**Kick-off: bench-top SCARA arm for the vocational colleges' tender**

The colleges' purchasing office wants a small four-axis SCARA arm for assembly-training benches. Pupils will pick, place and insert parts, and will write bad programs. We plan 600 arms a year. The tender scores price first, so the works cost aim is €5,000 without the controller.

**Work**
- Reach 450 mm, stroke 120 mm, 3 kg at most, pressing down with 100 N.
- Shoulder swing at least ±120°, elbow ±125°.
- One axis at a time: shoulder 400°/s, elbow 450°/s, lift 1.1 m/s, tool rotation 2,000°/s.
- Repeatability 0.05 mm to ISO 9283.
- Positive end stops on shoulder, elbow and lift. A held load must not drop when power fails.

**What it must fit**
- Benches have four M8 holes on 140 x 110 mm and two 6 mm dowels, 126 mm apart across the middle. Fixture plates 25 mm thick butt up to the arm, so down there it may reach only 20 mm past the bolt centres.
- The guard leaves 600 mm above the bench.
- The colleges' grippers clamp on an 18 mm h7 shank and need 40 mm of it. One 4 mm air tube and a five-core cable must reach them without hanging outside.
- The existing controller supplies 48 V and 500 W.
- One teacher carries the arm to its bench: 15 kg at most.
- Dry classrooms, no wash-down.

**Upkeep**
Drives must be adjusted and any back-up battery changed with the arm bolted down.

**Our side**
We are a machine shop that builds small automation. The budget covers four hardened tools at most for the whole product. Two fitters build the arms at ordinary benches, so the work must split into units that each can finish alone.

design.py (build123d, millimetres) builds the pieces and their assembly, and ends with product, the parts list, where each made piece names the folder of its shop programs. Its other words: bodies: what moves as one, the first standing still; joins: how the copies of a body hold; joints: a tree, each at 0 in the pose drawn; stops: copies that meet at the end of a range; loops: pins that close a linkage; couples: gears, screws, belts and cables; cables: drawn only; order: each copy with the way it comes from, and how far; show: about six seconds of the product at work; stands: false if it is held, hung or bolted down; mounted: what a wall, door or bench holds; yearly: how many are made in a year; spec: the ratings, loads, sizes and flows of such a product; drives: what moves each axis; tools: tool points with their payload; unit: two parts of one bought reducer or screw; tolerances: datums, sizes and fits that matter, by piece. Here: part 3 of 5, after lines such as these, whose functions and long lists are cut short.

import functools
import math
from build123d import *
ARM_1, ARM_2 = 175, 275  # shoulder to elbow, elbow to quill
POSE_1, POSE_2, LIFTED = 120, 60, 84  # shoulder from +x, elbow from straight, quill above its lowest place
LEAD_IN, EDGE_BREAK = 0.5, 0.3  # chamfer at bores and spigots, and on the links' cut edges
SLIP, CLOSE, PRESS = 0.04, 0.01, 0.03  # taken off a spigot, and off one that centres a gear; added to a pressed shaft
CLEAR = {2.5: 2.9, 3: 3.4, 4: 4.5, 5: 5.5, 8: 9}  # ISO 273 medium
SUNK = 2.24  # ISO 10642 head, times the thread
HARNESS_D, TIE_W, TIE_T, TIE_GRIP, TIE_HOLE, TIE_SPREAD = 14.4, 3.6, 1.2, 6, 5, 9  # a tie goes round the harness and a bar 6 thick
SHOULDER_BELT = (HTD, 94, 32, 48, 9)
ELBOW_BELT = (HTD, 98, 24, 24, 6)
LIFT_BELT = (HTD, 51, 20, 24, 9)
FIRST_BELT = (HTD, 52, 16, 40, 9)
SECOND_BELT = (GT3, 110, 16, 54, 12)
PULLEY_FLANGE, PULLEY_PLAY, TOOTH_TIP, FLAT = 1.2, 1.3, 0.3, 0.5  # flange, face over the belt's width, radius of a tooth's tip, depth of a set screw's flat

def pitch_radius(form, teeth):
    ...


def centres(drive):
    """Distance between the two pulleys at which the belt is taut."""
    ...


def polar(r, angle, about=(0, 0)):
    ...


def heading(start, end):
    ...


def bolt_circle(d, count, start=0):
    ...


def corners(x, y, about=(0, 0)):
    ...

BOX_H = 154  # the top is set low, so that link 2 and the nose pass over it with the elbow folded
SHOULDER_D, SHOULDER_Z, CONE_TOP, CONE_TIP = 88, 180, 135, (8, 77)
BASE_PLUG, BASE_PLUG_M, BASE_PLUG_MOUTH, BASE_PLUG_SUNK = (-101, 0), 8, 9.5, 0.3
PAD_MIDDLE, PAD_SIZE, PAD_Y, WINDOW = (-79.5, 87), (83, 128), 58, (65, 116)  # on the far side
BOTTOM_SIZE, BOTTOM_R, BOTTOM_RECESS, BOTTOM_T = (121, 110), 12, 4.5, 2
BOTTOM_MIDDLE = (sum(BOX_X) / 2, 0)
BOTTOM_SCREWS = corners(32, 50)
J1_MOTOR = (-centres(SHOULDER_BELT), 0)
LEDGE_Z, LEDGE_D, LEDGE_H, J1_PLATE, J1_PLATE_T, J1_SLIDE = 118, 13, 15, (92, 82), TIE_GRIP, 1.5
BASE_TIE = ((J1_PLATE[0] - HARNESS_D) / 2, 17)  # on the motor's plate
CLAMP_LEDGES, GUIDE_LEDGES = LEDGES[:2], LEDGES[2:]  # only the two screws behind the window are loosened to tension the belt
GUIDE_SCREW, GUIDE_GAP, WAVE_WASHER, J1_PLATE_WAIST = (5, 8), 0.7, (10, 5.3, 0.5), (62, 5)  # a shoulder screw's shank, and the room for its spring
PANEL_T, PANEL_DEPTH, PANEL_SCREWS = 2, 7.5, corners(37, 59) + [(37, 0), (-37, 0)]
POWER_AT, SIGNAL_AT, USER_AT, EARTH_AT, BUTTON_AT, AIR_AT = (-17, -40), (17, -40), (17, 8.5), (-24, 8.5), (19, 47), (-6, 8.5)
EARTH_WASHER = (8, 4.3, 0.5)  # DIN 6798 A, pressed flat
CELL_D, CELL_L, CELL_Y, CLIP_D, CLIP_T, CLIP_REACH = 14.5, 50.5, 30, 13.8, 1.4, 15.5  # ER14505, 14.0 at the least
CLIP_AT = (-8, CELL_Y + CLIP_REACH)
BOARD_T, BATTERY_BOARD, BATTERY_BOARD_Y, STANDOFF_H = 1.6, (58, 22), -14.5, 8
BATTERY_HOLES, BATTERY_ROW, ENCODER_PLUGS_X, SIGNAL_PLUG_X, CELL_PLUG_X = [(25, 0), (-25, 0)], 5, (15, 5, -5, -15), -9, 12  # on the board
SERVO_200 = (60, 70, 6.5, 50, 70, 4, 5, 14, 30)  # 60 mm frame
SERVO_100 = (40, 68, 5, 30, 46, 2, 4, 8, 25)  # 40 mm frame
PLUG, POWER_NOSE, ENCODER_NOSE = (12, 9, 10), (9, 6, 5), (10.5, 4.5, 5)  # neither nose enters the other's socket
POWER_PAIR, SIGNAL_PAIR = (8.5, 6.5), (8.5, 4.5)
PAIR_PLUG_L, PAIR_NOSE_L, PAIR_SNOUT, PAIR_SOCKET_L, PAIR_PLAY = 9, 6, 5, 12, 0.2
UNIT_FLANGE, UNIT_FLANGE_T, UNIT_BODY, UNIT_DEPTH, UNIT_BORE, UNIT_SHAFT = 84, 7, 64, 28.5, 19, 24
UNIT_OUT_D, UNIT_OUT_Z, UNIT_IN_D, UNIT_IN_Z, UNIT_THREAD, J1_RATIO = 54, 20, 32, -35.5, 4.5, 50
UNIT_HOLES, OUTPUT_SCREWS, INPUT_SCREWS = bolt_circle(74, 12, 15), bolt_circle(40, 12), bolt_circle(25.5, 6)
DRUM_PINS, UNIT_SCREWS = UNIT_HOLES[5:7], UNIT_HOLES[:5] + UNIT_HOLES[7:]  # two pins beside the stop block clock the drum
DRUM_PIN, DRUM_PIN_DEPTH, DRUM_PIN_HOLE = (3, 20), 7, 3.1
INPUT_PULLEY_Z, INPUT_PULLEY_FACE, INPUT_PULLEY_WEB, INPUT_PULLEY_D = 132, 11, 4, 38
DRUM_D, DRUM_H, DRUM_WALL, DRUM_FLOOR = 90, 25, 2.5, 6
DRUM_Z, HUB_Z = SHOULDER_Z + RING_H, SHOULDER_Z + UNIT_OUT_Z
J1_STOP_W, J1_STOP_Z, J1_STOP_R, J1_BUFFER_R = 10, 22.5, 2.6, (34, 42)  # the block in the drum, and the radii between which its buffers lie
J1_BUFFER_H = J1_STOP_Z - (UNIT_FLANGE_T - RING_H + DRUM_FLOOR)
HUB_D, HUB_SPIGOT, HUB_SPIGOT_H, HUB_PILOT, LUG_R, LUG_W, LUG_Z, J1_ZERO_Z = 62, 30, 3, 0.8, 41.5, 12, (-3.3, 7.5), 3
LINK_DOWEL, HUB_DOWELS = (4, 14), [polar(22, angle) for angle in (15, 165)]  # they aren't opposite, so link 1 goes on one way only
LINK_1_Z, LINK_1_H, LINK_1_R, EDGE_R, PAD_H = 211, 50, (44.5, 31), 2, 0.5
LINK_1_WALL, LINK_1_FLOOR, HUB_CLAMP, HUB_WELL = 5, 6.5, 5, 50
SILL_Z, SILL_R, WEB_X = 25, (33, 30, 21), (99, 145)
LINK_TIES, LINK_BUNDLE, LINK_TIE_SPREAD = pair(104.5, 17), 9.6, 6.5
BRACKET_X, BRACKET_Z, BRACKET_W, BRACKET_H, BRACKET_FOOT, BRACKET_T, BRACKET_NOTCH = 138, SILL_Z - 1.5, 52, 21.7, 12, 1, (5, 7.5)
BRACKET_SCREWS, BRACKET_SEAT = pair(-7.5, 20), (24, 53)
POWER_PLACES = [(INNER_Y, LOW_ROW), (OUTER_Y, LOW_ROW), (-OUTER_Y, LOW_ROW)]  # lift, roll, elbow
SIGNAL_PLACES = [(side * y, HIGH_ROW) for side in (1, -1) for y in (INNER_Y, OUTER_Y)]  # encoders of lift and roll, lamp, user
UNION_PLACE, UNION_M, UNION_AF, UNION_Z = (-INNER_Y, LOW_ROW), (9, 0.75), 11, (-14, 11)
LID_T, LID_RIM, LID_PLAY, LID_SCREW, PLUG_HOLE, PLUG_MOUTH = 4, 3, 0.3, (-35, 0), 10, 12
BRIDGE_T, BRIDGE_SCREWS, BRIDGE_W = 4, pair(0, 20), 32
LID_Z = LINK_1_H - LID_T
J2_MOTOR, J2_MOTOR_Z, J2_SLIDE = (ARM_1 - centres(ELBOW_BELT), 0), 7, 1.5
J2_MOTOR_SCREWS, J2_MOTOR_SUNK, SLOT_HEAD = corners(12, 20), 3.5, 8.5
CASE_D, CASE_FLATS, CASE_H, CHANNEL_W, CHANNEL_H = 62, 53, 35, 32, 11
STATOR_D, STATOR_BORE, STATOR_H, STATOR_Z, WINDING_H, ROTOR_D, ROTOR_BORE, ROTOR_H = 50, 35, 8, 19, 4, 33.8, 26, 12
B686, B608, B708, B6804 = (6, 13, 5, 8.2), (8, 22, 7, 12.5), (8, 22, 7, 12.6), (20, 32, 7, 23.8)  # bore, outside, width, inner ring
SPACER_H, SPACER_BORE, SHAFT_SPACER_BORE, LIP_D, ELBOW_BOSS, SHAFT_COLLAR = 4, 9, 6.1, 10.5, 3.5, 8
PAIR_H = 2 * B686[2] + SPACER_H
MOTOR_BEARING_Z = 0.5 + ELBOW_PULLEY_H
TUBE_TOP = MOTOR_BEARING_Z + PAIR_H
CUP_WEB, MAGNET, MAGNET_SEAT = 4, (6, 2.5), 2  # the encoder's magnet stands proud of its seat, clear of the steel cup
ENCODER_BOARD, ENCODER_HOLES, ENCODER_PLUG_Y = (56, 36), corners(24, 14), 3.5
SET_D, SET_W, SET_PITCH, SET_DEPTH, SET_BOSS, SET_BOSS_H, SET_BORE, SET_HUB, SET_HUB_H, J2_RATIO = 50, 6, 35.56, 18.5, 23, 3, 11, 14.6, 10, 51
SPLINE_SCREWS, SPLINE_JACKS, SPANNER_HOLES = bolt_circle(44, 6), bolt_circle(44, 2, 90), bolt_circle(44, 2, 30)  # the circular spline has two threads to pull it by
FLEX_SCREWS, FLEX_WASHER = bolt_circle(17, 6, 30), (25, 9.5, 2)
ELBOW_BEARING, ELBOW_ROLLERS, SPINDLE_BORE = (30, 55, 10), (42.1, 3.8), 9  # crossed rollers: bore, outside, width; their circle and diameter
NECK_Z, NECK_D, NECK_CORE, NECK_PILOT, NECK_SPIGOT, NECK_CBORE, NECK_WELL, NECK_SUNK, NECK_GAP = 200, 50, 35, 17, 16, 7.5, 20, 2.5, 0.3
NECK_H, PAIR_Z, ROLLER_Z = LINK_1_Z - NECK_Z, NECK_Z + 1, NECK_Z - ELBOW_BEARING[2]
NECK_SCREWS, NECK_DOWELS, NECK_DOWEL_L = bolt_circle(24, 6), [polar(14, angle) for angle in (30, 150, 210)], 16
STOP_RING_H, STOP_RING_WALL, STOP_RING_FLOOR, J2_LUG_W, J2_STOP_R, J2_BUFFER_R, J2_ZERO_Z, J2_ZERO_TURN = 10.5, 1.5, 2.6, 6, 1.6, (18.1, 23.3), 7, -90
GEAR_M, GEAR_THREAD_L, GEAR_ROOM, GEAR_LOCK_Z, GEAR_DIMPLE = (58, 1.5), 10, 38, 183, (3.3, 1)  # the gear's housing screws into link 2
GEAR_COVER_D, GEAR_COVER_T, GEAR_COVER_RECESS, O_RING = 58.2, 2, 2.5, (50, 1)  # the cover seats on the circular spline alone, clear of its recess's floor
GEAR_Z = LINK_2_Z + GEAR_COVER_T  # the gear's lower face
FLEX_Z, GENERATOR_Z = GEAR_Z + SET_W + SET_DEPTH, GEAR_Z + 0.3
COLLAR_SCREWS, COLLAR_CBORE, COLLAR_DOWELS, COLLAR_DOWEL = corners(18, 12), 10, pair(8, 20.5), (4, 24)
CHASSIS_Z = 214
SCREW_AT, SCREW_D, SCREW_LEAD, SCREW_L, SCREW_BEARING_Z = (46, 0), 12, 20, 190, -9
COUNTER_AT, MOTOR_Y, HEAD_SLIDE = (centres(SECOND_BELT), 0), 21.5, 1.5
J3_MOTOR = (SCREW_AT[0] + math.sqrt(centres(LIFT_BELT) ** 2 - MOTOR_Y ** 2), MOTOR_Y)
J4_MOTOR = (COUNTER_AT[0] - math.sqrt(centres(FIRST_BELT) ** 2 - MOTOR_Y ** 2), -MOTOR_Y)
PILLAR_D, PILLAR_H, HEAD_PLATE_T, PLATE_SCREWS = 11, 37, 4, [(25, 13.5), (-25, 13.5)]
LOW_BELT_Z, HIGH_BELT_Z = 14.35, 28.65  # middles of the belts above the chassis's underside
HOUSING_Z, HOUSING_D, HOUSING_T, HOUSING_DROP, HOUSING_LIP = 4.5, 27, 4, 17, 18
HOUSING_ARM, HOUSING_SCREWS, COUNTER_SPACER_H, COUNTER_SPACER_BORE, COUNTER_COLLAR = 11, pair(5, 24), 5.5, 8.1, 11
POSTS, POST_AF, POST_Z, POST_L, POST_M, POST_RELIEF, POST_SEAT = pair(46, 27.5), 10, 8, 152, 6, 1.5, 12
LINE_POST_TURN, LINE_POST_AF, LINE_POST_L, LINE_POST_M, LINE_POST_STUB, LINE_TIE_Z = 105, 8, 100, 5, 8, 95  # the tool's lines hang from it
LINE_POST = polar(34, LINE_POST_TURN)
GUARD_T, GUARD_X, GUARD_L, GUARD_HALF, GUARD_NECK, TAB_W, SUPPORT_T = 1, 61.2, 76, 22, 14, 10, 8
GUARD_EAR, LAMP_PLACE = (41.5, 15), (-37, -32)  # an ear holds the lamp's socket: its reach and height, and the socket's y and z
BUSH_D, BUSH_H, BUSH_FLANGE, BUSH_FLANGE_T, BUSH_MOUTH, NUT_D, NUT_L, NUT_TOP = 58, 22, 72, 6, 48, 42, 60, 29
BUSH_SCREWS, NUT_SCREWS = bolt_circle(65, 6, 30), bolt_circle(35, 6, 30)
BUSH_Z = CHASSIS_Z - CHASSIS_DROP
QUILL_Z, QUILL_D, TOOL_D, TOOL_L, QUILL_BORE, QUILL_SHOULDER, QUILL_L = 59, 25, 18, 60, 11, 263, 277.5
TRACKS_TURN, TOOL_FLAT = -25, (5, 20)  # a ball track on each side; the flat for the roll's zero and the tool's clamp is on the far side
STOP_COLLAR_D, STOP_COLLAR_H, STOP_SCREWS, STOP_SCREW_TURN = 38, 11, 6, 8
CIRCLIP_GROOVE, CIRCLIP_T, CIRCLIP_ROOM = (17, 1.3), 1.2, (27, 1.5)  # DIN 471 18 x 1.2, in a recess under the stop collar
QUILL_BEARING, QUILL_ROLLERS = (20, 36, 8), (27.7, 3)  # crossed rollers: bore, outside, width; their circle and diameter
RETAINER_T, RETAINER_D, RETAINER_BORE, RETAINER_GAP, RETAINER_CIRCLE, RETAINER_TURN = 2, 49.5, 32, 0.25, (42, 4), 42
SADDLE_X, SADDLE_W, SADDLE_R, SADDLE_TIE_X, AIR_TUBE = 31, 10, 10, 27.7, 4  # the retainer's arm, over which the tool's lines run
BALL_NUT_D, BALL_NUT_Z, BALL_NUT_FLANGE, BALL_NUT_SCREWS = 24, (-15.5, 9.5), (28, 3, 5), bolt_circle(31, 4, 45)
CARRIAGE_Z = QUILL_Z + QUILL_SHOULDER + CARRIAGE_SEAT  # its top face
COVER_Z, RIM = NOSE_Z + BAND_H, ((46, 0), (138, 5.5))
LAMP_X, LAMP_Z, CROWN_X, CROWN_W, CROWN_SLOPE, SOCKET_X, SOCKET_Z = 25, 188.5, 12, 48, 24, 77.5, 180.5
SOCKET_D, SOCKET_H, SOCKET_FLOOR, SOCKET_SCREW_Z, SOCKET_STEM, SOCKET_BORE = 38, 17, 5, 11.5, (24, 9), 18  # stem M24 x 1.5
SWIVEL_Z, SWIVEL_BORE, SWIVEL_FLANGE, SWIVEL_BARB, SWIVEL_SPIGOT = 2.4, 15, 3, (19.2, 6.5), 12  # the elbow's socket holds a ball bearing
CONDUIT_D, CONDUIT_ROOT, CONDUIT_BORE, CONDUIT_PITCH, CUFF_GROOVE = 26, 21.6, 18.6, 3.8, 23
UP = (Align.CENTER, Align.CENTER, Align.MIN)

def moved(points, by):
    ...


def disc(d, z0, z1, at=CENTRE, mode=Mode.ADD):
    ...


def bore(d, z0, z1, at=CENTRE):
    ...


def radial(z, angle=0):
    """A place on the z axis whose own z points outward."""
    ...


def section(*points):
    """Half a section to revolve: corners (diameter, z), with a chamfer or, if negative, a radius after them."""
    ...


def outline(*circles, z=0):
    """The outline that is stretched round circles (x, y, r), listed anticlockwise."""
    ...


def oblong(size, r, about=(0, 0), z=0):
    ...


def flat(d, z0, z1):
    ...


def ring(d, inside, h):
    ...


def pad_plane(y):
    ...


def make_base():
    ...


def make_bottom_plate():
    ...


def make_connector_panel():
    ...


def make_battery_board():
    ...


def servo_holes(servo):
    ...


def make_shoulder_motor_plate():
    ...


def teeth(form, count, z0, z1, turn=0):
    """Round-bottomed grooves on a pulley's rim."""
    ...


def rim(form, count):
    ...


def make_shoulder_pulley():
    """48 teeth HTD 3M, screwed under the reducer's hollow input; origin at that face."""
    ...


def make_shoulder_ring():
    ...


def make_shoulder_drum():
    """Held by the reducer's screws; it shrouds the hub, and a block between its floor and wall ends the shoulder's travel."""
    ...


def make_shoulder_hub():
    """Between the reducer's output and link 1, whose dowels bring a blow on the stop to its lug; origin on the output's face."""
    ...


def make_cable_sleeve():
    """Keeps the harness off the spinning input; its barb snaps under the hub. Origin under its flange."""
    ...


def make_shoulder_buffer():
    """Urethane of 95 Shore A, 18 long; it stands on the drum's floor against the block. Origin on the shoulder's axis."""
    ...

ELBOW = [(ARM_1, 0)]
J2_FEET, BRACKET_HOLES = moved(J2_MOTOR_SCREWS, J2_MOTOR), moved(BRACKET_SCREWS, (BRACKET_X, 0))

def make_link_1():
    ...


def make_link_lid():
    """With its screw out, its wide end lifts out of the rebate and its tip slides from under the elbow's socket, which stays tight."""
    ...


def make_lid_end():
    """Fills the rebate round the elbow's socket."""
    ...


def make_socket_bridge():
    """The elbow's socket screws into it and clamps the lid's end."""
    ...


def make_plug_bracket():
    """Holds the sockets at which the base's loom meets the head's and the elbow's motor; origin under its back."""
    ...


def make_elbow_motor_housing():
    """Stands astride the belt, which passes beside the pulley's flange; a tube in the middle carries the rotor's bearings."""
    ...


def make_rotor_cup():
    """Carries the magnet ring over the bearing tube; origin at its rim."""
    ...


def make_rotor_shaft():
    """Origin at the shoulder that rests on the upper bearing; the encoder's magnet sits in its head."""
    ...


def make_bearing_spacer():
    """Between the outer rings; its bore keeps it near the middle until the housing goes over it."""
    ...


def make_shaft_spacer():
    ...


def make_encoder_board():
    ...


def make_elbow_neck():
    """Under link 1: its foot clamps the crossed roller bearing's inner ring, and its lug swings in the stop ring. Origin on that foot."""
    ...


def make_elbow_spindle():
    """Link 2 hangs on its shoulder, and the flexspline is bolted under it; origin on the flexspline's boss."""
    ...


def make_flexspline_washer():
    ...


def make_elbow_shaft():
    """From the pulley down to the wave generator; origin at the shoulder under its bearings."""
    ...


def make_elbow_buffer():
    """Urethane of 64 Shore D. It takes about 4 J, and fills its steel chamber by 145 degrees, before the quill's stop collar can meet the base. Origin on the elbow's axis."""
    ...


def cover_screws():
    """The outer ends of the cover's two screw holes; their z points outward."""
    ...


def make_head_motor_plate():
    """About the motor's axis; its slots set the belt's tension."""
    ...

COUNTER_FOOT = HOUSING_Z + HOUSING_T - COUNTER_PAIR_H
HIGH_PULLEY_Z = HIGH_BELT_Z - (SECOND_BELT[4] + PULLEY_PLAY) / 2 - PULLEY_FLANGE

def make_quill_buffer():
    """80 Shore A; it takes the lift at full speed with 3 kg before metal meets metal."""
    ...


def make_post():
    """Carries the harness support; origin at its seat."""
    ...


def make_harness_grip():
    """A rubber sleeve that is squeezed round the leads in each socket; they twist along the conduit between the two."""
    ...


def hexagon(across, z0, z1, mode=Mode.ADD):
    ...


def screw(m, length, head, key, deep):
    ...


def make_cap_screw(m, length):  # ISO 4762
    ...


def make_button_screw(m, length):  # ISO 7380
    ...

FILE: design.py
@functools.cache
def make_sunk_screw(m, length):  # ISO 10642
    return screw(m, length, [(m, (1 - SUNK) * m / 2), (SUNK * m, 0)], 2, 1.3)


@functools.cache
def make_set_screw(m, length):  # ISO 4026
    return screw(m, length, [(m, 0)], m / 2, 0.39 * length)


def make_shoulder_screw():  # ISO 7379, with a thread M4
    d, shank = GUIDE_SCREW
    return screw(4, shank + 6.5, [(4, -shank), (d, -shank), (d, 0), (9, 0), (9, 4, 0.4)], 2.5, 2.2)


def make_cone_screw(m, length):  # ISO 4027
    with BuildPart() as part:
        revolve(section((0, -length), (m, m * GEAR_DIMPLE[1] / GEAR_DIMPLE[0] - length), (m, 0, 0.3), (0, 0)), Axis.Z)
        hexagon(m / 2, 0, -1.5, Mode.SUBTRACT)
    return part.part


def make_dowel(d, length):  # ISO 2338
    with BuildPart() as pin:
        revolve(section((0, 0), (d, 0, 0.1 * d), (d, length, 0.1 * d), (0, length)), Axis.Z)
    return pin.part


def make_nut(m, across, h):
    with BuildPart() as nut:
        hexagon(across, 0, h)
        bore(m, 0, h)
    return nut.part


def make_stud():  # self-clinching, M4 x 12
    with BuildPart() as stud:
        revolve(section((0, 0), (4, 0), (4, 12, 0.45), (0, 12)), Axis.Z)
    return stud.part


def make_standoff():  # self-clinching, M3
    return ring(4.2, 3, STANDOFF_H)


def make_inner_ring(bearing):
    return ring(bearing[3], bearing[0], bearing[2])


def make_outer_ring(bearing):
    _, d, w, inner = bearing
    with BuildPart() as outer:
        revolve(section((inner + 0.4, 0), (d, 0, 0.3), (d, w, 0.3), (inner + 0.4, w)), Axis.Z)
    return outer.part


def make_o_ring():
    with BuildPart() as seal:
        Torus(sum(O_RING) / 2, O_RING[1] / 2)
    return seal.part


def make_blanking_plug():
    """A cup whose lip lies in the hole's countersink and whose barb snaps under the lid; origin at the hole's mouth."""
    d, lip = PLUG_HOLE, (PLUG_MOUTH - PLUG_HOLE) / 2
    with BuildPart() as plug:
        revolve(section((0, -6), (d - 0.8, -6), (d + 0.7, -LID_T), (d, -LID_T), (d, -lip), (PLUG_MOUTH - 0.4, -0.2), (d - 2, -0.2), (d - 2, -5), (0, -5)), Axis.Z)
    return plug.part


def make_magnet():
    with BuildPart() as magnet:
        disc(MAGNET[0], 0, MAGNET[1])
    return magnet.part


def make_circlip():  # DIN 471 18 x 1.2
    inner, back, lug, wide, gap = CIRCLIP_GROOVE[0] / 2, 2.4, 3.9, 4, 3.6
    with BuildPart() as clip:
        with BuildSketch():
            with Locations((0, 0.2 * back)):  # it thins toward its lugs
                Circle(inner + 0.8 * back)
            Rectangle(gap + 2 * wide, inner + lug, align=(Align.CENTER, Align.MAX))
            Circle(inner + lug, mode=Mode.INTERSECT)
            Circle(inner, mode=Mode.SUBTRACT)
            Rectangle(gap, inner + lug, align=(Align.CENTER, Align.MAX), mode=Mode.SUBTRACT)
        extrude(amount=CIRCLIP_T)
        bore(2, 0, CIRCLIP_T, [polar(inner + lug / 2, turn) for turn in (-69, -111)])
    return clip.part


def make_screw_lock_nut():
    """M8 x 1 with a nose for the inner ring, and a crown that holds a spring-steel ring against the thread; origin on the nose."""
    with BuildPart() as nut:
        hexagon(12, -5.5, -2)
        disc(11.5, -2, 0)
        revolve(section((0, -6.5), (11.5, -6.5, -0.6), (11.5, -5.5), (0, -5.5)), Axis.Z)
        bore(B708[0], -6.5, 0)
    return nut.part


def make_quill_lock_nut():
    """M20 x 1, slotted, with a nose for the inner ring, and a crown that holds a spring-steel ring against the thread."""
    with BuildPart() as nut:
        revolve(section((QUILL_BEARING[0], 0), (25, 0), (25, 1.5), (28, 1.5), (28, 5, LEAD_IN), (24.5, 5), (24.5, 6, -0.6), (QUILL_BEARING[0], 6)), Axis.Z)
        with PolarLocations(14, 4):
            Box(3, 4, 20, mode=Mode.SUBTRACT)
    return nut.part


# ---------------------------------------------------------------- belts and stock pulleys
def belt_point(drive, s, h):
    """The point s along the loop, clockwise from the top of the driving pulley, and h outside the pitch line."""
    r1, r2, span = pitch_radius(drive[0], drive[2]), pitch_radius(drive[0], drive[3]), centres(drive)
    a = math.asin((r1 - r2) / span)
    run, wrap = span * math.cos(a), r2 * (math.pi - 2 * a)
    if s < run:
        return (r1 + h) * math.sin(a) + s * math.cos(a), (r1 + h) * math.cos(a) - s * math.sin(a)
    if s < run + wrap:
        return polar(r2 + h, math.degrees(math.pi / 2 - a - (s - run) / r2), (span, 0))
    s -= run + wrap
    if s < run:
        return span + (r2 + h) * math.sin(a) - s * math.cos(a), -(r2 + h) * math.cos(a) - s * math.sin(a)
    return polar(r1 + h, math.degrees(a - math.pi / 2 - (s - run) / r1))


def make_belt(drive):
    """Endless, round its driving pulley at the origin and its driven one on +x."""
    (pitch, back, land, tooth, _, _), count, n1, n2, width = drive
    half = [(u, -land - depth) for u, depth in tooth]
    inside = [belt_point(drive, (k + 0.5) * pitch + u, h) for k in range(count) for u, h in [(-u, h) for u, h in half[::-1]] + half]
    smooth = outline((0, 0, pitch_radius(drive[0], n1) + back), (centres(drive), 0, pitch_radius(drive[0], n2) + back), z=-width / 2)
    with BuildPart() as belt:
        extrude(Face(smooth.wire(), [Wire.make_polygon([(x, y, -width / 2) for x, y in inside])]), amount=width, dir=(0, 0, 1), clean=False)
    return belt.part


def mesh(drive, start, end, near=(0, 0)):
    """The turns of the driving and the driven pulley, near those asked for, at which their grooves take the belt's teeth."""
    span, turns = centres(drive), []
    teeth_at = [belt_point(drive, (k + 0.5) * drive[0][0], 0) for k in range(drive[1])]
    for axis, point, count, wanted in zip(((0, 0), (span, 0)), (min(teeth_at), max(teeth_at)), drive[2:4], near):
        turn, step = heading(start, end) + heading(axis, point), 360 / count
        turns.append(turn + step * round((wanted - turn) / step))
    return turns


def pulley_screw(drive, hub):
    """Height of a pulley's set screw: in its hub, or between its teeth if it has only a boss."""
    return hub[1] / 2 if hub[1] > 5 else hub[1] + PULLEY_FLANGE + (drive[4] + PULLEY_PLAY) / 2


def make_pulley(drive, count, shaft, hub, m=3, flange=PULLEY_FLANGE, turn=0):
    """A stock pulley; origin on its hub's end, set screw along +x."""
    d, low = rim(drive[0], count), hub[1] + flange
    top = low + drive[4] + PULLEY_PLAY + (0 if flange else PULLEY_FLANGE)
    with BuildPart() as pulley:
        disc(d, low, top)
        teeth(drive[0], count, low, top, turn)
        if flange:
            disc(round(d + 3.6), hub[1], low)
            disc(round(d + 3.6), top, top + flange)
        if hub[1]:
            disc(hub[0], 0, hub[1])
        bore(shaft, 0, top + flange)
        with Locations(radial(pulley_screw(drive, hub))):
            bore(m, 0, d)
    return pulley.part


SHOULDER_HUB, ELBOW_HUB, MOTOR_HUB, SCREW_HUB, WHEEL_HUB, NO_HUB = (24, 7.5), (SHAFT_COLLAR, ELBOW_BOSS), (14, 10), (11.5, 3), (11, 0.8), (0, 0)


# ---------------------------------------------------------------- servo motors; origin on the flange, shaft along +z
def make_servo_case(servo, sockets):
    frame, length, flange, pilot, _, _, m, shaft, _ = servo
    with BuildPart() as case:
        extrude(oblong((frame, frame), frame / 12), amount=-flange)
        with BuildSketch(Plane.XY.offset(-flange)):  # the corners are open for the screws
            Rectangle(frame, frame)
            with Locations(*corners(frame / 2 - 2, frame / 2 - 2)):
                RectangleRounded(0.36 * frame - 2, 0.36 * frame - 2, m, mode=Mode.SUBTRACT)
        extrude(amount=flange + 24 - length)
        with BuildSketch(Plane.XY.offset(24 - length)) as cap:  # encoder's cap
            Rectangle(frame - 2, frame - 2)
            chamfer(cap.vertices(), 0.27 * frame)
        extrude(amount=-24)
        revolve(section((0, 0), (pilot, 0), (pilot, 2.5, LEAD_IN), (0, 2.5)), Axis.Z)
        bore(shaft + 0.2, 3, -30)
        bore(CLEAR[m], 0, -flange, servo_holes(servo))
        for socket, nose in zip(sockets, (POWER_NOSE, ENCODER_NOSE)):
            with Locations(socket):
                Box(PLUG[0] + 1, PLUG[1] + 4, 9, align=(Align.CENTER, Align.CENTER, Align.MAX))
                add(plug_nose(nose), mode=Mode.SUBTRACT)
    return case.part


def make_servo_shaft(servo):
    d, length = servo[7:]
    with BuildPart() as shaft:
        revolve(section((0, -29.5), (d, -29.5), (d, length, LEAD_IN), (0, length)), Axis.Z)
        flat(d, 7, length)
    return shaft.part


@functools.cache
def plug_nose(size):
    with BuildPart() as nose:
        with BuildSketch() as keyed:
            Rectangle(*size[:2])
            chamfer(keyed.vertices().group_by(Axis.Y)[-1], 1.5)
        extrude(amount=-size[2])
        with BuildSketch(Plane.YZ):  # the latch's barb
            side, tip = -size[1] / 2, 0.5 - size[2]
            Polygon((side, tip), (side, tip + 2), (side - 0.5, tip + 2), align=None)
        extrude(amount=1.5, both=True)
    return nose.part


def make_plug(nose):
    with BuildPart() as plug:
        extrude(oblong(PLUG[:2], 2), amount=PLUG[2])
        add(plug_nose(nose))
    return plug.part


def pair_nose(size):
    return plug_nose((size[0] - 2, size[1] - 2, PAIR_NOSE_L))


def make_line_plug(size):
    with BuildPart() as plug:
        extrude(oblong(size, 1), amount=PAIR_PLUG_L)
        add(pair_nose(size))
    return plug.part


def make_line_socket(size):
    """Its snout snaps through a sheet 1 thick; origin at its mouth."""
    (w, h), catch = size, BRACKET_T + 0.1 - PAIR_SNOUT
    with BuildPart() as socket:
        extrude(oblong(size, 1), amount=-PAIR_SNOUT)
        extrude(oblong((w + 1.5, h + 1), 1.5, z=-PAIR_SOCKET_L), amount=PAIR_SOCKET_L - PAIR_SNOUT)
        with BuildSketch(Plane.XZ):  # a barb on each side
            Polygon((w / 2 + 0.6, catch), (w / 2, catch + 2.5), (-w / 2, catch + 2.5), (-w / 2 - 0.6, catch), align=None)
        extrude(amount=1.2, both=True)
        add(pair_nose(size), mode=Mode.SUBTRACT)
    return socket.part


def make_small_air_union():
    """Origin on the face that bears on the sheet."""
    low, high = UNION_Z
    with BuildPart() as union:
        disc(UNION_M[0], low + 3, 0)
        hexagon(UNION_AF, 0, 3)
        disc(8, low, high)
        bore(2.8, low, high)
        bore(AIR_TUBE, high, high - 10)
        bore(AIR_TUBE, low, low + 10)
    return union.part


# mouths of each motor's power and encoder sockets
J1_SOCKETS = [Location((SERVO_200[0] / 2 + 5, 2, z), (-90, 0, 90)) for z in (-40, -57)]
J3_SOCKETS = [Location((x, SERVO_100[0] / 2 + 5, -88), (180, 0, 0)) for x in (-7, 7)]
J4_SOCKETS = [Location((x, 0, -SERVO_100[1] - 2), (180, 0, 0)) for x in (7, -7)]


# ---------------------------------------------------------------- hollow strain wave unit; origin on its flange's seat
def make_unit_housing():
    low, top = -UNIT_DEPTH, UNIT_OUT_Z - 1
    with BuildPart() as case:
        revolve(section((UNIT_SHAFT + 0.9, low), (UNIT_BODY, low, 0.8), (UNIT_BODY, 0), (UNIT_FLANGE, 0), (UNIT_FLANGE, UNIT_FLANGE_T), (UNIT_BODY, UNIT_FLANGE_T),
                        (UNIT_BODY, top, 0.8), (UNIT_OUT_D + 0.9, top), (UNIT_OUT_D + 0.9, 2), (UNIT_SHAFT + 0.9, 2)), Axis.Z)
        bore(3.5, 0, UNIT_FLANGE_T, UNIT_HOLES)
    return case.part


def make_unit_output():
    inside = UNIT_SHAFT + 0.9
    with BuildPart() as output:
        revolve(section((inside, 2.3), (UNIT_OUT_D, 2.3, 0.5), (UNIT_OUT_D, UNIT_OUT_Z, 0.3), (inside + 4, UNIT_OUT_Z), (inside + 4, UNIT_OUT_Z - 1), (inside, UNIT_OUT_Z - 1)), Axis.Z)
        bore(3, UNIT_OUT_Z, UNIT_OUT_Z - UNIT_THREAD, OUTPUT_SCREWS)
    return output.part


def make_unit_input():
    step = -UNIT_DEPTH - 0.4
    with BuildPart() as shaft:
        revolve(section((UNIT_BORE, UNIT_IN_Z), (UNIT_IN_D, UNIT_IN_Z, 0.3), (UNIT_IN_D, step), (UNIT_SHAFT, step), (UNIT_SHAFT, UNIT_OUT_Z + 1, 0.5), (UNIT_BORE, UNIT_OUT_Z + 1)), Axis.Z)
        bore(3, UNIT_IN_Z, UNIT_IN_Z + UNIT_THREAD, INPUT_SCREWS)
    return shaft.part


# ---------------------------------------------------------------- strain wave set; origin on the circular spline's seat, cup toward -z
def make_circular_spline():
    with BuildPart() as spline:
        revolve(section((1.002 * SET_PITCH, 0), (SET_D, 0, 0.5), (SET_D, SET_W, 0.5), (1.002 * SET_PITCH, SET_W)), Axis.Z)
        bore(3.5, 0, SET_W, SPLINE_SCREWS)
        bore(3, 0, SET_W, SPLINE_JACKS)
    return spline.part


def make_flexspline():
    d, t, low = 0.993 * SET_PITCH, 0.012 * SET_PITCH, -SET_DEPTH
    with BuildPart() as cup:
        revolve(section((SET_BORE, low), (SET_BOSS, low), (SET_BOSS, low + t / 2), (d - 8 * t, low + t / 2), (d - t, low + 4 * t), (d - t, -t), (d, 0), (d, SET_W), (d - 3 * t, SET_W),
                        (d - 3 * t, low + 4.5 * t), (d - 9 * t, low + 1.5 * t), (SET_BOSS, low + 1.5 * t), (SET_BOSS, low + SET_BOSS_H), (SET_BORE, low + SET_BOSS_H)), Axis.Z)
        bore(CLEAR[4], low, low + SET_BOSS_H, FLEX_SCREWS)
    return cup.part


def make_wave_generator():
    """An Oldham coupling lets its cam centre itself in the gear; hub and cam are drawn as one."""
    d, top, balls = 0.95 * SET_PITCH, SET_W - 0.3, 0.82 * SET_PITCH
    with BuildPart() as plug:
        revolve(section((B686[0], 0), (d, 0), (d, top), (balls + 2, top), (balls + 2, SET_W / 2), (balls - 2, SET_W / 2), (balls - 2, top), (SET_HUB, top), (SET_HUB, SET_HUB_H), (B686[0], SET_HUB_H)), Axis.Z)
        with Locations(radial(SET_HUB_H - 2), radial(SET_HUB_H - 2, -90)):
            bore(3, 0, SET_HUB / 2)
    return plug.part


# ---------------------------------------------------------------- crossed roller bearings; origin under their rings
def make_roller_ring(bearing, rollers, outer):
    """The outer ring has the rollers' track; their row is drawn as a ridge on the inner ring."""
    (d, outside, w), (circle, roller) = bearing, rollers
    h, back, seam = 0.707 * roller, outside if outer else d, circle + (0.5 if outer else -0.5)
    root = seam if outer else circle
    track = [(root, w / 2 - h), (root + 2 * h, w / 2), (root, w / 2 + h)]
    with BuildPart() as part:
        revolve(section((back, w, 0.4), (back, 0, 0.4), (seam, 0), *(track if outer else [(seam, w / 2 - h), *track, (seam, w / 2 + h)]), (seam, w)), Axis.Z)
    return part.part


# ---------------------------------------------------------------- frameless motor; origin under its stack
def make_stator_stack():
    with BuildPart() as stack:
        disc(STATOR_D, 0, STATOR_H)
        bore(STATOR_BORE, 0, STATOR_H)
        with PolarLocations(STATOR_BORE / 2, 18):  # slot mouths
            Box(2.4, 1.2, STATOR_H, align=UP, mode=Mode.SUBTRACT)
    return stack.part


def make_stator_windings():
    outer, inner = STATOR_D - 3.2, STATOR_BORE + 2.6
    with BuildPart() as windings:
        for z, end in ((0, -WINDING_H), (STATOR_H, STATOR_H + WINDING_H)):
            revolve(section((inner, z), (outer, z), (outer, end, 1.2), (inner, end, 1.2)), Axis.Z)
    return windings.part


def make_magnet_ring():
    with BuildPart() as rotor:
        disc(ROTOR_D, -2, ROTOR_H - 2)
        bore(ROTOR_BORE, -2, ROTOR_H - 2)
        with Locations((0, 0, -2)), PolarLocations(ROTOR_D / 2, 20):  # between the magnets
            Box(4, 0.5, ROTOR_H, align=UP, mode=Mode.SUBTRACT)
    return rotor.part


# ---------------------------------------------------------------- rotary ball spline and ball screw
TRACKS = bolt_circle(QUILL_D + 1.6, 2)


def make_spline_bush():
    low, inside = -BUSH_FLANGE_T, NUT_D + 0.4
    with BuildPart() as bush:
        revolve(section((BUSH_MOUTH, low, 0.3), (BUSH_FLANGE, low, LEAD_IN), (BUSH_FLANGE, 0), (BUSH_D, 0), (BUSH_D, BUSH_H, LEAD_IN), (inside, BUSH_H), (inside, low + 2), (BUSH_MOUTH, low + 2)), Axis.Z)
        bore(CLEAR[3], low, 0, BUSH_SCREWS)
    return bush.part


def make_spline_nut():
    """Two rows of balls in four-point contact, with a seal at each end."""
    low = NUT_TOP - NUT_L
    with BuildPart() as nut:
        revolve(section((QUILL_D + 0.1, low), (NUT_D, low, LEAD_IN), (NUT_D, NUT_TOP, 0.3), (QUILL_D + 0.1, NUT_TOP)), Axis.Z)
        disc(3.9, low, NUT_TOP, TRACKS)
        bore(3, NUT_TOP, NUT_TOP - 6, NUT_SCREWS)
    return nut.part


def make_quill():
    journal, (root, wide), clip = QUILL_BEARING[0], CIRCLIP_GROOVE, TOOL_L - STOP_COLLAR_H + CIRCLIP_ROOM[1]
    with BuildPart() as quill:
        revolve(section((QUILL_BORE, 0, LEAD_IN), (TOOL_D, 0, 0.8), (TOOL_D, clip - wide), (root, clip - wide), (root, clip), (TOOL_D, clip), (TOOL_D, TOOL_L),
                        (QUILL_D, TOOL_L, LEAD_IN), (QUILL_D, QUILL_SHOULDER, LEAD_IN), (journal, QUILL_SHOULDER),
                        (journal, QUILL_L, LEAD_IN), (QUILL_BORE, QUILL_L, -1.5)), Axis.Z)
        bore(4, TOOL_L, QUILL_SHOULDER, TRACKS)  # they run out at both ends
        with Locations(Rotation(0, 0, 90)):
            flat(TOOL_D, *TOOL_FLAT)
    return quill.part


SCREW_SHOULDER = SCREW_HUB[1] + LIFT_BELT[4] + PULLEY_PLAY + PULLEY_FLANGE + 2 * B708[2]


def make_ball_screw():
    """Origin under its lower bearing."""
    d, top = B708[0], SCREW_L - 7
    with BuildPart() as spindle:
        revolve(section((0, -7), (d, -7, LEAD_IN), (d, SCREW_SHOULDER), (SCREW_D, SCREW_SHOULDER), (SCREW_D, top, 1), (0, top)), Axis.Z)
        flat(d, SCREW_SHOULDER - 9, SCREW_SHOULDER - 1)
    return spindle.part


def make_ball_nut():
    """Four starts, with the balls' returns in its end caps; origin on its flange's upper face."""
    w, corner, t = BALL_NUT_FLANGE
    with BuildPart() as nut:
        extrude(oblong((w, w), corner), amount=-t)
        disc(BALL_NUT_D, *BALL_NUT_Z)
        bore(SCREW_D + 0.1, *BALL_NUT_Z)
        bore(3, 0, -t, BALL_NUT_SCREWS)
    return nut.part


# ---------------------------------------------------------------- on the connector panel; origin on its outer face
def make_panel_socket(thread, front, long, flange, pins):
    """A circular connector: coupling thread, keyed insert, hexagon flange and a threaded barrel for the panel."""
    with BuildPart() as socket:
        disc(thread, -14, 0)
        hexagon(flange, 0, 3.5)
        disc(front, 3.5, long)
        bore(front - 3, long, long - 6)
        with Locations((0, front / 2 - 1.5, long - 6)):
            Box(1.6, 1.6, 6, align=UP)
        for d, count in pins:
            disc(1, long - 6, long - 1.5, bolt_circle(d, count, 180 / count + 90))
    return socket.part


def make_air_union():
    with BuildPart() as union:
        disc(12, -16, 0)
        hexagon(14, 0, 9)
        disc(9.5, 9, 12)
        bore(2.8, -16, 12)
        bore(4, 12, 2)
        bore(4, -16, -6)
    return union.part


def make_button_body():
    with BuildPart() as body:
        revolve(section((0, -26), (14, -26), (14, -15), (16, -15), (16, 0), (18, 0), (18, 2, 0.8), (12.2, 2), (12.2, -3), (0, -3)), Axis.Z)
        with Locations((-4, 0, -33), (4, 0, -33)):  # solder tabs
            Box(0.5, 2.8, 7, align=UP)
    return body.part


def make_button_knob():
    with BuildPart() as knob:
        revolve(section((0, -0.5), (12, -0.5), (12, 2.3, -0.25), (0, 2.3)), Axis.Z)
    return knob.part


def make_cell():
    with BuildPart() as cell:
        revolve(section((0, 0), (CELL_D, 0, -0.6), (CELL_D, CELL_L - 1.4, -0.6), (5.6, CELL_L - 1.4), (5.6, CELL_L), (0, CELL_L)), Axis.Z)
    return cell.part


def make_cell_clip():
    """A nylon P-clip with its legs drawn together; the cell lies along y and stretches it."""
    r, t = CLIP_D / 2, CLIP_T
    with BuildPart() as clip:
        with BuildSketch(Plane.XZ):
            with Locations((0, r + t)):
                Circle(r + t)
            Rectangle(CLIP_REACH + 6, 2 * t, align=(Align.MIN, Align.MIN))
            with Locations((0, r + t)):
                Circle(r, mode=Mode.SUBTRACT)
            with Locations((0, t)):  # between the legs
                Rectangle(CLIP_REACH + 6, 0.1, align=(Align.MIN, Align.MIN), mode=Mode.SUBTRACT)
        extrude(amount=6, both=True)
        bore(4.3, 0, 2 * t, [(CLIP_REACH, 0)])
    return clip.part


def make_harness_tie(bundle):
    """Drawn tight round a bar and the harness, which lies on it along x; origin on the harness's axis."""
    r = bundle / 2
    with BuildPart() as tie:
        with BuildSketch(Plane.YZ):
            for grow, mode in ((TIE_T, Mode.ADD), (0, Mode.SUBTRACT)):
                Circle(r + grow, mode=mode)
                Rectangle(2 * (r + grow), r + TIE_GRIP + grow, align=(Align.CENTER, Align.MAX), mode=mode)
        extrude(amount=TIE_W / 2, both=True)
        with Locations((0, 0, r)):  # the ratchet's head
            Box(6.4, 6.4, 4.6, align=UP)
    return tie.part


def make_line_tie(w, t):
    """Drawn tight round a bar of w by t and the tool's lines, which lie on it along x; origin on that face of the bar."""
    with BuildPart() as tie:
        with BuildSketch(Plane.YZ) as loop:
            with Locations((0, (AIR_TUBE - t) / 2)):
                Rectangle(w, t + AIR_TUBE)
            fillet(loop.vertices().group_by(Axis.Y)[-1], AIR_TUBE / 2)
            inside = loop.sketch_local
            offset(amount=TIE_T)
            add(inside, mode=Mode.SUBTRACT)
        extrude(amount=TIE_W / 2, both=True)
        with Locations((0, 0, -t - 4.6)):  # the ratchet's head
            Box(6.4, 6.4, 4.6, align=UP)
    return tie.part


# ================================================================ places
def at(frame, xy=(0, 0), z=0, turn=0, flip=False):
    return frame * Location((*xy, z), (0, 0, turn)) * Location((0, 0, 0), (180 * flip, 0, 0))


WORLD = Location()

INNER = at(WORLD, turn=POSE_1)  # link 1, at the floor's height
KNEE = at(INNER, ELBOW[0])
OUTER = at(KNEE, turn=POSE_2)  # link 2
HEAD = at(OUTER, (ARM_2, 0), turn=180)
DECK = at(HEAD, z=CHASSIS_Z)
PANEL = pad_plane(PAD_Y).location
CASE = at(INNER, J2_MOTOR, LINK_1_Z + J2_MOTOR_Z)

J1_MOTOR_TURN, J1_INPUT_TURN = mesh(SHOULDER_BELT, J1_MOTOR, (0, 0))
J2_MOTOR_TURN, J2_INPUT_TURN = mesh(ELBOW_BELT, J2_MOTOR, ELBOW[0], (180, 180))
J3_MOTOR_TURN, SCREW_TURN = mesh(LIFT_BELT, J3_MOTOR, SCREW_AT)
J4_MOTOR_TURN, WHEEL_TURN = mesh(FIRST_BELT, J4_MOTOR, COUNTER_AT)
COUNTER_TURN, QUILL_TURN = mesh(SECOND_BELT, COUNTER_AT, (0, 0), (0, TRACKS_TURN))

J1_FACE, HEAD_FACE, J1_BELT_Z = LEDGE_Z - J1_PLATE_T, PILLAR_H + HEAD_PLATE_T, INPUT_PULLEY_Z + INPUT_PULLEY_FACE / 2
TO_BELT = PULLEY_FLANGE + (LIFT_BELT[4] + PULLEY_PLAY) / 2  # from a 9 mm pulley's hub to the middle of its belt
J1_CASE = at(WORLD, J1_MOTOR, J1_FACE)
J3_CASE, J4_CASE = at(DECK, J3_MOTOR, HEAD_FACE, flip=True), at(DECK, J4_MOTOR, HEAD_FACE, flip=True)
J3_PLATE, J4_PLATE = at(DECK, J3_MOTOR, HEAD_FACE, 180, True), at(DECK, J4_MOTOR, HEAD_FACE, 0, True)
J1_PULLEY = at(WORLD, J1_MOTOR, J1_BELT_Z - TO_BELT - SHOULDER_HUB[1], J1_MOTOR_TURN)
J1_INPUT = at(WORLD, z=SHOULDER_Z, turn=J1_INPUT_TURN)
J2_PULLEYS = [at(CASE, z=MOTOR_BEARING_Z, turn=J2_MOTOR_TURN, flip=True), at(KNEE, z=PAIR_Z + PAIR_H, turn=J2_INPUT_TURN)]
GENERATOR = at(KNEE, z=GENERATOR_Z, turn=J2_INPUT_TURN)
GEAR_LOCK = OUTER * radial(GEAR_LOCK_Z, J2_ZERO_TURN) * Location((0, 0, (ELBOW_BEARING[1] - CLOSE) / 2 - GEAR_DIMPLE[1] + 5))
J3_PULLEY = at(DECK, J3_MOTOR, LOW_BELT_Z + TO_BELT + MOTOR_HUB[1], J3_MOTOR_TURN, True)
J4_PULLEY = at(DECK, J4_MOTOR, LOW_BELT_Z + TO_BELT + MOTOR_HUB[1], J4_MOTOR_TURN, True)
SCREW_PULLEY = at(DECK, SCREW_AT, LOW_BELT_Z - TO_BELT - SCREW_HUB[1], SCREW_TURN)
WHEEL, PINION = at(DECK, COUNTER_AT, HOUSING_Z + HOUSING_T, COUNTER_TURN), at(DECK, COUNTER_AT, HIGH_PULLEY_Z, COUNTER_TURN)
NUT = at(HEAD, z=BUSH_Z, turn=QUILL_TURN)
STOP_COLLAR = at(HEAD, z=QUILL_Z + TOOL_L - STOP_COLLAR_H, turn=STOP_SCREW_TURN)
SOCKETS = [at(HEAD, (SOCKET_X, 0), COVER_Z + SOCKET_Z, -60), at(KNEE, z=LINK_1_Z + LINK_1_H, turn=45)]
HARNESS_TIE = at(J1_CASE, BASE_TIE, -HARNESS_D / 2, -90, True)
J1_BUFFERS = [at(WORLD, z=DRUM_Z + J1_STOP_Z - J1_BUFFER_H), at(WORLD, z=DRUM_Z + J1_STOP_Z, flip=True)]
J2_BUFFERS = [at(OUTER, z=NECK_Z + STOP_RING_FLOOR), at(OUTER, z=NECK_Z + STOP_RING_H, flip=True)]
BRACKET, GUARD = at(INNER, (BRACKET_X, 0), LINK_1_Z + BRACKET_Z), at(DECK, z=POST_Z + POST_L)
POWER_PAIRS, SIGNAL_PAIRS = ([BRACKET * Plane((-PAIR_SNOUT, *p), x_dir=(0, -1, 0), z_dir=(-1, 0, 0)).location for p in places] for places in (POWER_PLACES, SIGNAL_PLACES))
LINK_UNION = BRACKET * Plane((0, *UNION_PLACE), x_dir=(0, 1, 0), z_dir=(1, 0, 0)).location
LAMP_PAIR = GUARD * Plane((GUARD_X + GUARD_T - PAIR_SNOUT, *LAMP_PLACE), x_dir=(0, 0, -1), z_dir=(-1, 0, 0)).location
RETAINER, LINE_POST_SEAT = at(HEAD, z=CARRIAGE_Z + RETAINER_GAP, turn=RETAINER_TURN), at(DECK, LINE_POST, POST_Z, LINE_POST_TURN)
LINE_TIE = LINE_POST_SEAT * Plane((0, -LINE_POST_AF / 2, LINE_TIE_Z), x_dir=(0, 0, -1), z_dir=(0, -1, 0)).location
SWIVEL = at(SOCKETS[1], z=SWIVEL_Z)
LAMP = at(HEAD, (LAMP_X, 0), COVER_Z + LAMP_Z)
MOTOR_PLUGS, ENCODER_PLUGS = ([case * sockets[k] for case, sockets in ((J1_CASE, J1_SOCKETS), (J3_CASE, J3_SOCKETS), (J4_CASE, J4_SOCKETS))] for k in (0, 1))
SMALL_BEARINGS = [at(CASE, z=MOTOR_BEARING_Z), at(CASE, z=TUBE_TOP - B686[2]), at(KNEE, z=PAIR_Z), at(KNEE, z=PAIR_Z + PAIR_H - B686[2])]
SHAFT_SPACERS = [at(place, z=B686[2]) for place in SMALL_BEARINGS[::2]]
SMALL_SPACERS = [*SHAFT_SPACERS, at(KNEE, z=PAIR_Z - SPACER_H)]
COUNTER_BEARINGS = [at(DECK, COUNTER_AT, COUNTER_FOOT + k * (B608[2] + COUNTER_SPACER_H)) for k in (0, 1)]
SCREW_BEARINGS = [at(DECK, SCREW_AT, SCREW_BEARING_Z + k * B708[2]) for k in (0, 1)]
QUILL_SEAT = at(HEAD, z=QUILL_Z + QUILL_SHOULDER)


def on_flat(pulley, drive, hub, shaft, length):
    return pulley * radial(pulley_screw(drive, hub)) * Location((0, 0, shaft / 2 - FLAT + length))


J1_SET_SCREW = on_flat(J1_PULLEY, SHOULDER_BELT, SHOULDER_HUB, SERVO_200[7], 5)
SET_SCREWS = [*[on_flat(place, ELBOW_BELT, ELBOW_HUB, B686[0], 4) for place in J2_PULLEYS], on_flat(SCREW_PULLEY, LIFT_BELT, SCREW_HUB, B708[0], 4),
              on_flat(WHEEL, FIRST_BELT, WHEEL_HUB, B608[0], 4), *[GENERATOR * radial(SET_HUB_H - 2, turn) * Location((0, 0, r + 4)) for turn, r in ((0, 3 - FLAT), (-90, 3))]]
SHORT_SET_SCREWS = [on_flat(J3_PULLEY, LIFT_BELT, MOTOR_HUB, SERVO_100[7], 3), on_flat(J4_PULLEY, FIRST_BELT, MOTOR_HUB, SERVO_100[7], 3), on_flat(PINION, SECOND_BELT, NO_HUB, 6, 3)]
STOP_SET_SCREWS = [STOP_COLLAR * radial(STOP_COLLAR_H / 2, k * 360 / STOP_SCREWS) * Location((0, 0, TOOL_D / 2 + 8)) for k in range(STOP_SCREWS)]
SOCKET_SCREWS = [socket * radial(SOCKET_SCREW_Z) * Location((0, 0, out)) for socket, out in zip(SOCKETS, (CUFF_GROOVE / 2 + 8, SOCKET_D / 2))]
COVER_SCREWS = [DECK * place for place in cover_screws()]

if __name__ == "__main__":
    plug, encoder_plug, link_dowel, drum_pin = make_plug(POWER_NOSE), make_plug(ENCODER_NOSE), make_dowel(*LINK_DOWEL), make_dowel(*DRUM_PIN)
    post, buffer, plate, stud, standoff = make_post(), make_quill_buffer(), make_head_motor_plate(), make_stud(), make_standoff()
    tie, grip, shoulder_buffer, elbow_buffer = make_harness_tie(LINK_BUNDLE), make_harness_grip(), make_shoulder_buffer(), make_elbow_buffer()
    small_spacer, shaft_spacer, dowel, neck_dowel = make_bearing_spacer(), make_shaft_spacer(), make_dowel(*COLLAR_DOWEL), make_dowel(LINK_DOWEL[0], NECK_DOWEL_L)
    inner_ring, outer_ring = ({size: make(size) for size in (B686, B608, B708, B6804)} for make in (make_inner_ring, make_outer_ring))
    line_plug, line_socket = ({size: make(size) for size in (POWER_PAIR, SIGNAL_PAIR)} for make in (make_line_plug, make_line_socket))
    nut_4, nut_16, nut_20 = make_nut(4, 7, 3.2), make_nut(16, 19, 2.8), make_nut(20, 24, 3)
    assembly = Compound(children=[
        WORLD * make_base(),  # Base-1
        at(WORLD, BASE_PLUG, BOX_H - BASE_PLUG_SUNK) * make_set_screw(BASE_PLUG_M, 5),  # Base plug-1
        at(WORLD, BOTTOM_MIDDLE, BOTTOM_RECESS - BOTTOM_T) * make_bottom_plate(),  # Bottom plate-1
        *[at(WORLD, p, BOTTOM_RECESS - BOTTOM_T, flip=True) * make_button_screw(4, 8) for p in moved(BOTTOM_SCREWS, BOTTOM_MIDDLE)],  # Bottom plate screw
        PANEL * make_connector_panel(),  # Connector panel-1
        *[at(PANEL, p, PANEL_T) * make_button_screw(4, 8) for p in PANEL_SCREWS],  # Panel screw
        at(PANEL, POWER_AT, PANEL_T) * make_panel_socket(20, 23, 19, 25, ((14, 12), (7, 6), (0, 1))),  # Power socket-1
        at(PANEL, SIGNAL_AT, PANEL_T) * make_panel_socket(20, 23, 19, 25, ((13, 9), (5, 3))),  # Signal socket-1
        *[at(PANEL, p, flip=True) * nut_20 for p in (POWER_AT, SIGNAL_AT)],  # Socket nut
        at(PANEL, USER_AT, PANEL_T) * make_panel_socket(16, 12, 13, 18, ((5, 4), (0, 1))),  # User socket-1
        at(PANEL, USER_AT, turn=30, flip=True) * nut_16,  # User socket nut-1
        at(PANEL, AIR_AT, PANEL_T) * make_air_union(),  # Air union-1
        at(PANEL, AIR_AT, turn=30, flip=True) * make_nut(12, 15, 2.5),  # Air union nut-1
        at(PANEL, BUTTON_AT, PANEL_T) * make_button_body(),  # Brake release button-1
        at(PANEL, BUTTON_AT, PANEL_T) * make_button_knob(),  # Brake release knob-1
        at(PANEL, BUTTON_AT, flip=True) * make_nut(16, 18, 3),  # Brake release nut-1
        *[at(PANEL, p, PANEL_T, flip=True) * stud for p in (EARTH_AT, CLIP_AT)],  # Panel stud
        at(PANEL, EARTH_AT, flip=True) * ring(*EARTH_WASHER),  # Earth washer-1
        at(PANEL, EARTH_AT, -EARTH_WASHER[2], flip=True) * nut_4,  # Earth nut-1
        at(PANEL, (CLIP_AT[0], CELL_Y), turn=90, flip=True) * make_cell_clip(),  # Cell clip-1
        at(PANEL, CLIP_AT, -2 * CLIP_T, flip=True) * nut_4,  # Cell clip nut-1
        PANEL * Location((-CELL_L / 2, CELL_Y, -CLIP_T - CLIP_D / 2), (0, 90, 0)) * make_cell(),  # Encoder cell-1
        *[at(PANEL, p, PANEL_T, flip=True) * standoff for p in moved(BATTERY_HOLES, (0, BATTERY_BOARD_Y))],  # Board standoff
        at(PANEL, (0, BATTERY_BOARD_Y), PANEL_T - STANDOFF_H, 180, True) * make_battery_board(),  # Battery board-1
        *[at(PANEL, p, PANEL_T - STANDOFF_H - BOARD_T, flip=True) * make_button_screw(3, 8) for p in moved(BATTERY_HOLES, (0, BATTERY_BOARD_Y))],  # Battery board screw
        J1_CASE * make_shoulder_motor_plate(),  # Shoulder motor plate-1
        *[at(WORLD, p, J1_FACE, flip=True) * make_cap_screw(4, 12) for p in CLAMP_LEDGES],  # Shoulder plate screw
        *[at(WORLD, p, J1_FACE - GUIDE_GAP, flip=True) * make_shoulder_screw() for p in GUIDE_LEDGES],  # Plate guide screw
        *[at(WORLD, p, J1_FACE, flip=True) * ring(*WAVE_WASHER) for p in GUIDE_LEDGES],  # Plate guide spring
        J1_CASE * make_servo_case(SERVO_200, J1_SOCKETS),  # Shoulder motor-1
        at(J1_CASE, turn=J1_MOTOR_TURN) * make_servo_shaft(SERVO_200),  # Shoulder motor shaft-1
        *[at(J1_CASE, p, -SERVO_200[2], flip=True) * make_cap_screw(5, 12) for p in servo_holes(SERVO_200)],  # Shoulder motor screw
        *[place * plug for place in MOTOR_PLUGS],  # Motor plug
        *[place * encoder_plug for place in ENCODER_PLUGS],  # Encoder plug
        J1_PULLEY * make_pulley(SHOULDER_BELT, SHOULDER_BELT[2], SERVO_200[7], SHOULDER_HUB, 4),  # Shoulder motor pulley-1
        J1_SET_SCREW * make_set_screw(4, 5),  # Shoulder set screw-1
        at(WORLD, J1_MOTOR, J1_BELT_Z) * make_belt(SHOULDER_BELT),  # Shoulder belt-1
        at(J1_INPUT, z=UNIT_IN_Z) * make_shoulder_pulley(),  # Shoulder pulley-1
        *[at(J1_INPUT, p, UNIT_IN_Z - INPUT_PULLEY_WEB, flip=True) * make_cap_screw(3, 8) for p in INPUT_SCREWS],  # Shoulder pulley screw
        at(WORLD, z=SHOULDER_Z) * make_unit_housing(),  # Shoulder reducer housing-1
        J1_INPUT * make_unit_input(),  # Shoulder reducer input-1
        at(INNER, z=SHOULDER_Z) * make_unit_output(),  # Shoulder reducer output-1
        at(WORLD, z=SHOULDER_Z) * make_shoulder_ring(),  # Shoulder ring-1
        at(WORLD, z=DRUM_Z) * make_shoulder_drum(),  # Shoulder drum-1
        *[at(WORLD, p, SHOULDER_Z + UNIT_FLANGE_T + DRUM_FLOOR) * make_cap_screw(3, 20) for p in UNIT_SCREWS],  # Shoulder reducer screw
        *[at(WORLD, p, SHOULDER_Z - DRUM_PIN_DEPTH) * drum_pin for p in DRUM_PINS],  # Drum pin
        *[place * shoulder_buffer for place in J1_BUFFERS],  # Shoulder buffer
        at(INNER, z=HUB_Z) * make_shoulder_hub(),  # Shoulder hub-1
        *[at(INNER, p, LINK_1_Z + HUB_CLAMP - 0.2 - LINK_DOWEL[1]) * link_dowel for p in HUB_DOWELS],  # Hub dowel
        at(INNER, z=LINK_1_Z + HUB_SPIGOT_H) * make_cable_sleeve(),  # Cable sleeve-1
        at(INNER, z=LINK_1_Z) * make_link_1(),  # Inner link-1
        *[at(INNER, p, LINK_1_Z + HUB_CLAMP) * make_cap_screw(3, 20) for p in OUTPUT_SCREWS],  # Hub screw
        at(INNER, z=LINK_1_Z + LID_Z) * make_link_lid(),  # Link lid-1
        at(INNER, z=LINK_1_Z + LID_Z) * make_lid_end(),  # Lid end-1
        at(INNER, LID_SCREW, LINK_1_Z + LINK_1_H) * make_button_screw(5, 12),  # Lid screw-1
        at(INNER, z=LINK_1_Z + LINK_1_H) * make_blanking_plug(),  # Lid plug-1
        at(KNEE, z=LINK_1_Z + LID_Z - BRIDGE_T) * make_socket_bridge(),  # Socket bridge-1
        *[at(KNEE, p, LINK_1_Z + LID_Z) * make_sunk_screw(3, 10) for p in BRIDGE_SCREWS],  # Bridge screw
        CASE * make_elbow_motor_housing(),  # Elbow motor housing-1
        *[at(INNER, p, LINK_1_Z + J2_MOTOR_SUNK, flip=True) * make_button_screw(4, 12) for p in J2_FEET],  # Elbow motor screw
        at(CASE, z=STATOR_Z) * make_stator_stack(),  # Elbow stator-1
        at(CASE, z=STATOR_Z) * make_stator_windings(),  # Elbow windings-1
        at(CASE, z=STATOR_Z) * make_magnet_ring(),  # Elbow rotor-1
        at(CASE, z=STATOR_Z - 2) * make_rotor_cup(),  # Rotor cup-1
        at(CASE, z=TUBE_TOP, turn=J2_MOTOR_TURN) * make_rotor_shaft(),  # Rotor shaft-1
        at(CASE, z=TUBE_TOP + CUP_WEB + 1 - MAGNET_SEAT) * make_magnet(),  # Encoder magnet-1
        at(CASE, z=CASE_H + BOARD_T, turn=180, flip=True) * make_encoder_board(),  # Elbow encoder board-1
        *[at(CASE, p, CASE_H + BOARD_T) * make_button_screw(2.5, 6) for p in ENCODER_HOLES],  # Encoder board screw
        BRACKET * make_plug_bracket(),  # Plug bracket-1
        *[at(BRACKET, p, BRACKET_T) * make_button_screw(3, 6) for p in BRACKET_SCREWS],  # Plug bracket screw
        *[place * line_socket[POWER_PAIR] for place in POWER_PAIRS],  # Link power socket
        *[place * line_plug[POWER_PAIR] for place in POWER_PAIRS],  # Link power plug
        *[place * line_socket[SIGNAL_PAIR] for place in SIGNAL_PAIRS],  # Link signal socket
        *[place * line_plug[SIGNAL_PAIR] for place in SIGNAL_PAIRS],  # Link signal plug
        LINK_UNION * make_small_air_union(),  # Link air union-1
        at(LINK_UNION, z=-BRACKET_T, flip=True) * make_nut(UNION_M[0], UNION_AF, 2.5),  # Link air nut-1
        *[at(INNER, p, LINK_1_Z + SILL_Z + LINK_BUNDLE / 2) * tie for p in LINK_TIES],  # Link tie
        *[place * inner_ring[B686] for place in SMALL_BEARINGS],  # Elbow bearing inner
        *[place * outer_ring[B686] for place in SMALL_BEARINGS],  # Elbow bearing outer
        *[place * small_spacer for place in SMALL_SPACERS],  # Bearing spacer
        *[place * shaft_spacer for place in SHAFT_SPACERS],  # Shaft spacer
        J2_PULLEYS[0] * make_pulley(ELBOW_BELT, ELBOW_BELT[2], B686[0], ELBOW_HUB),  # Elbow motor pulley-1
        J2_PULLEYS[1] * make_pulley(ELBOW_BELT, ELBOW_BELT[3], B686[0], ELBOW_HUB, flange=0),  # Elbow pulley-1
        *[place * make_set_screw(3, 4) for place in SET_SCREWS],  # Set screw
        at(CASE, z=MOTOR_BEARING_Z - pulley_screw(ELBOW_BELT, ELBOW_HUB)) * make_belt(ELBOW_BELT),  # Elbow belt-1
        at(KNEE, z=NECK_Z) * make_elbow_neck(),  # Elbow neck-1
        *[at(KNEE, p, LINK_1_Z + NECK_SUNK) * make_cap_screw(4, 20) for p in NECK_SCREWS],  # Neck screw
        *[at(KNEE, p, LINK_1_Z + LINK_1_FLOOR - 0.5 - NECK_DOWEL_L) * neck_dowel for p in NECK_DOWELS],  # Neck dowel
        at(KNEE, z=PAIR_Z, turn=J2_INPUT_TURN) * make_elbow_shaft(),  # Elbow shaft-1
        GENERATOR * make_wave_generator(),  # Wave generator-1

        at(KNEE, z=FLEX_Z) * make_elbow_spindle(),  # Elbow spindle-1
        at(KNEE, z=GEAR_Z + SET_W, flip=True) * make_flexspline(),  # Flexspline-1
        at(KNEE, z=FLEX_Z - SET_BOSS_H, flip=True) * make_flexspline_washer(),  # Flexspline washer-1
        *[at(KNEE, p, FLEX_Z - SET_BOSS_H - FLEX_WASHER[2], flip=True) * make_cap_screw(4, 10) for p in FLEX_SCREWS],  # Flexspline screw
        at(OUTER, z=GEAR_Z + SET_W, flip=True) * make_circular_spline(),  # Circular spline-1
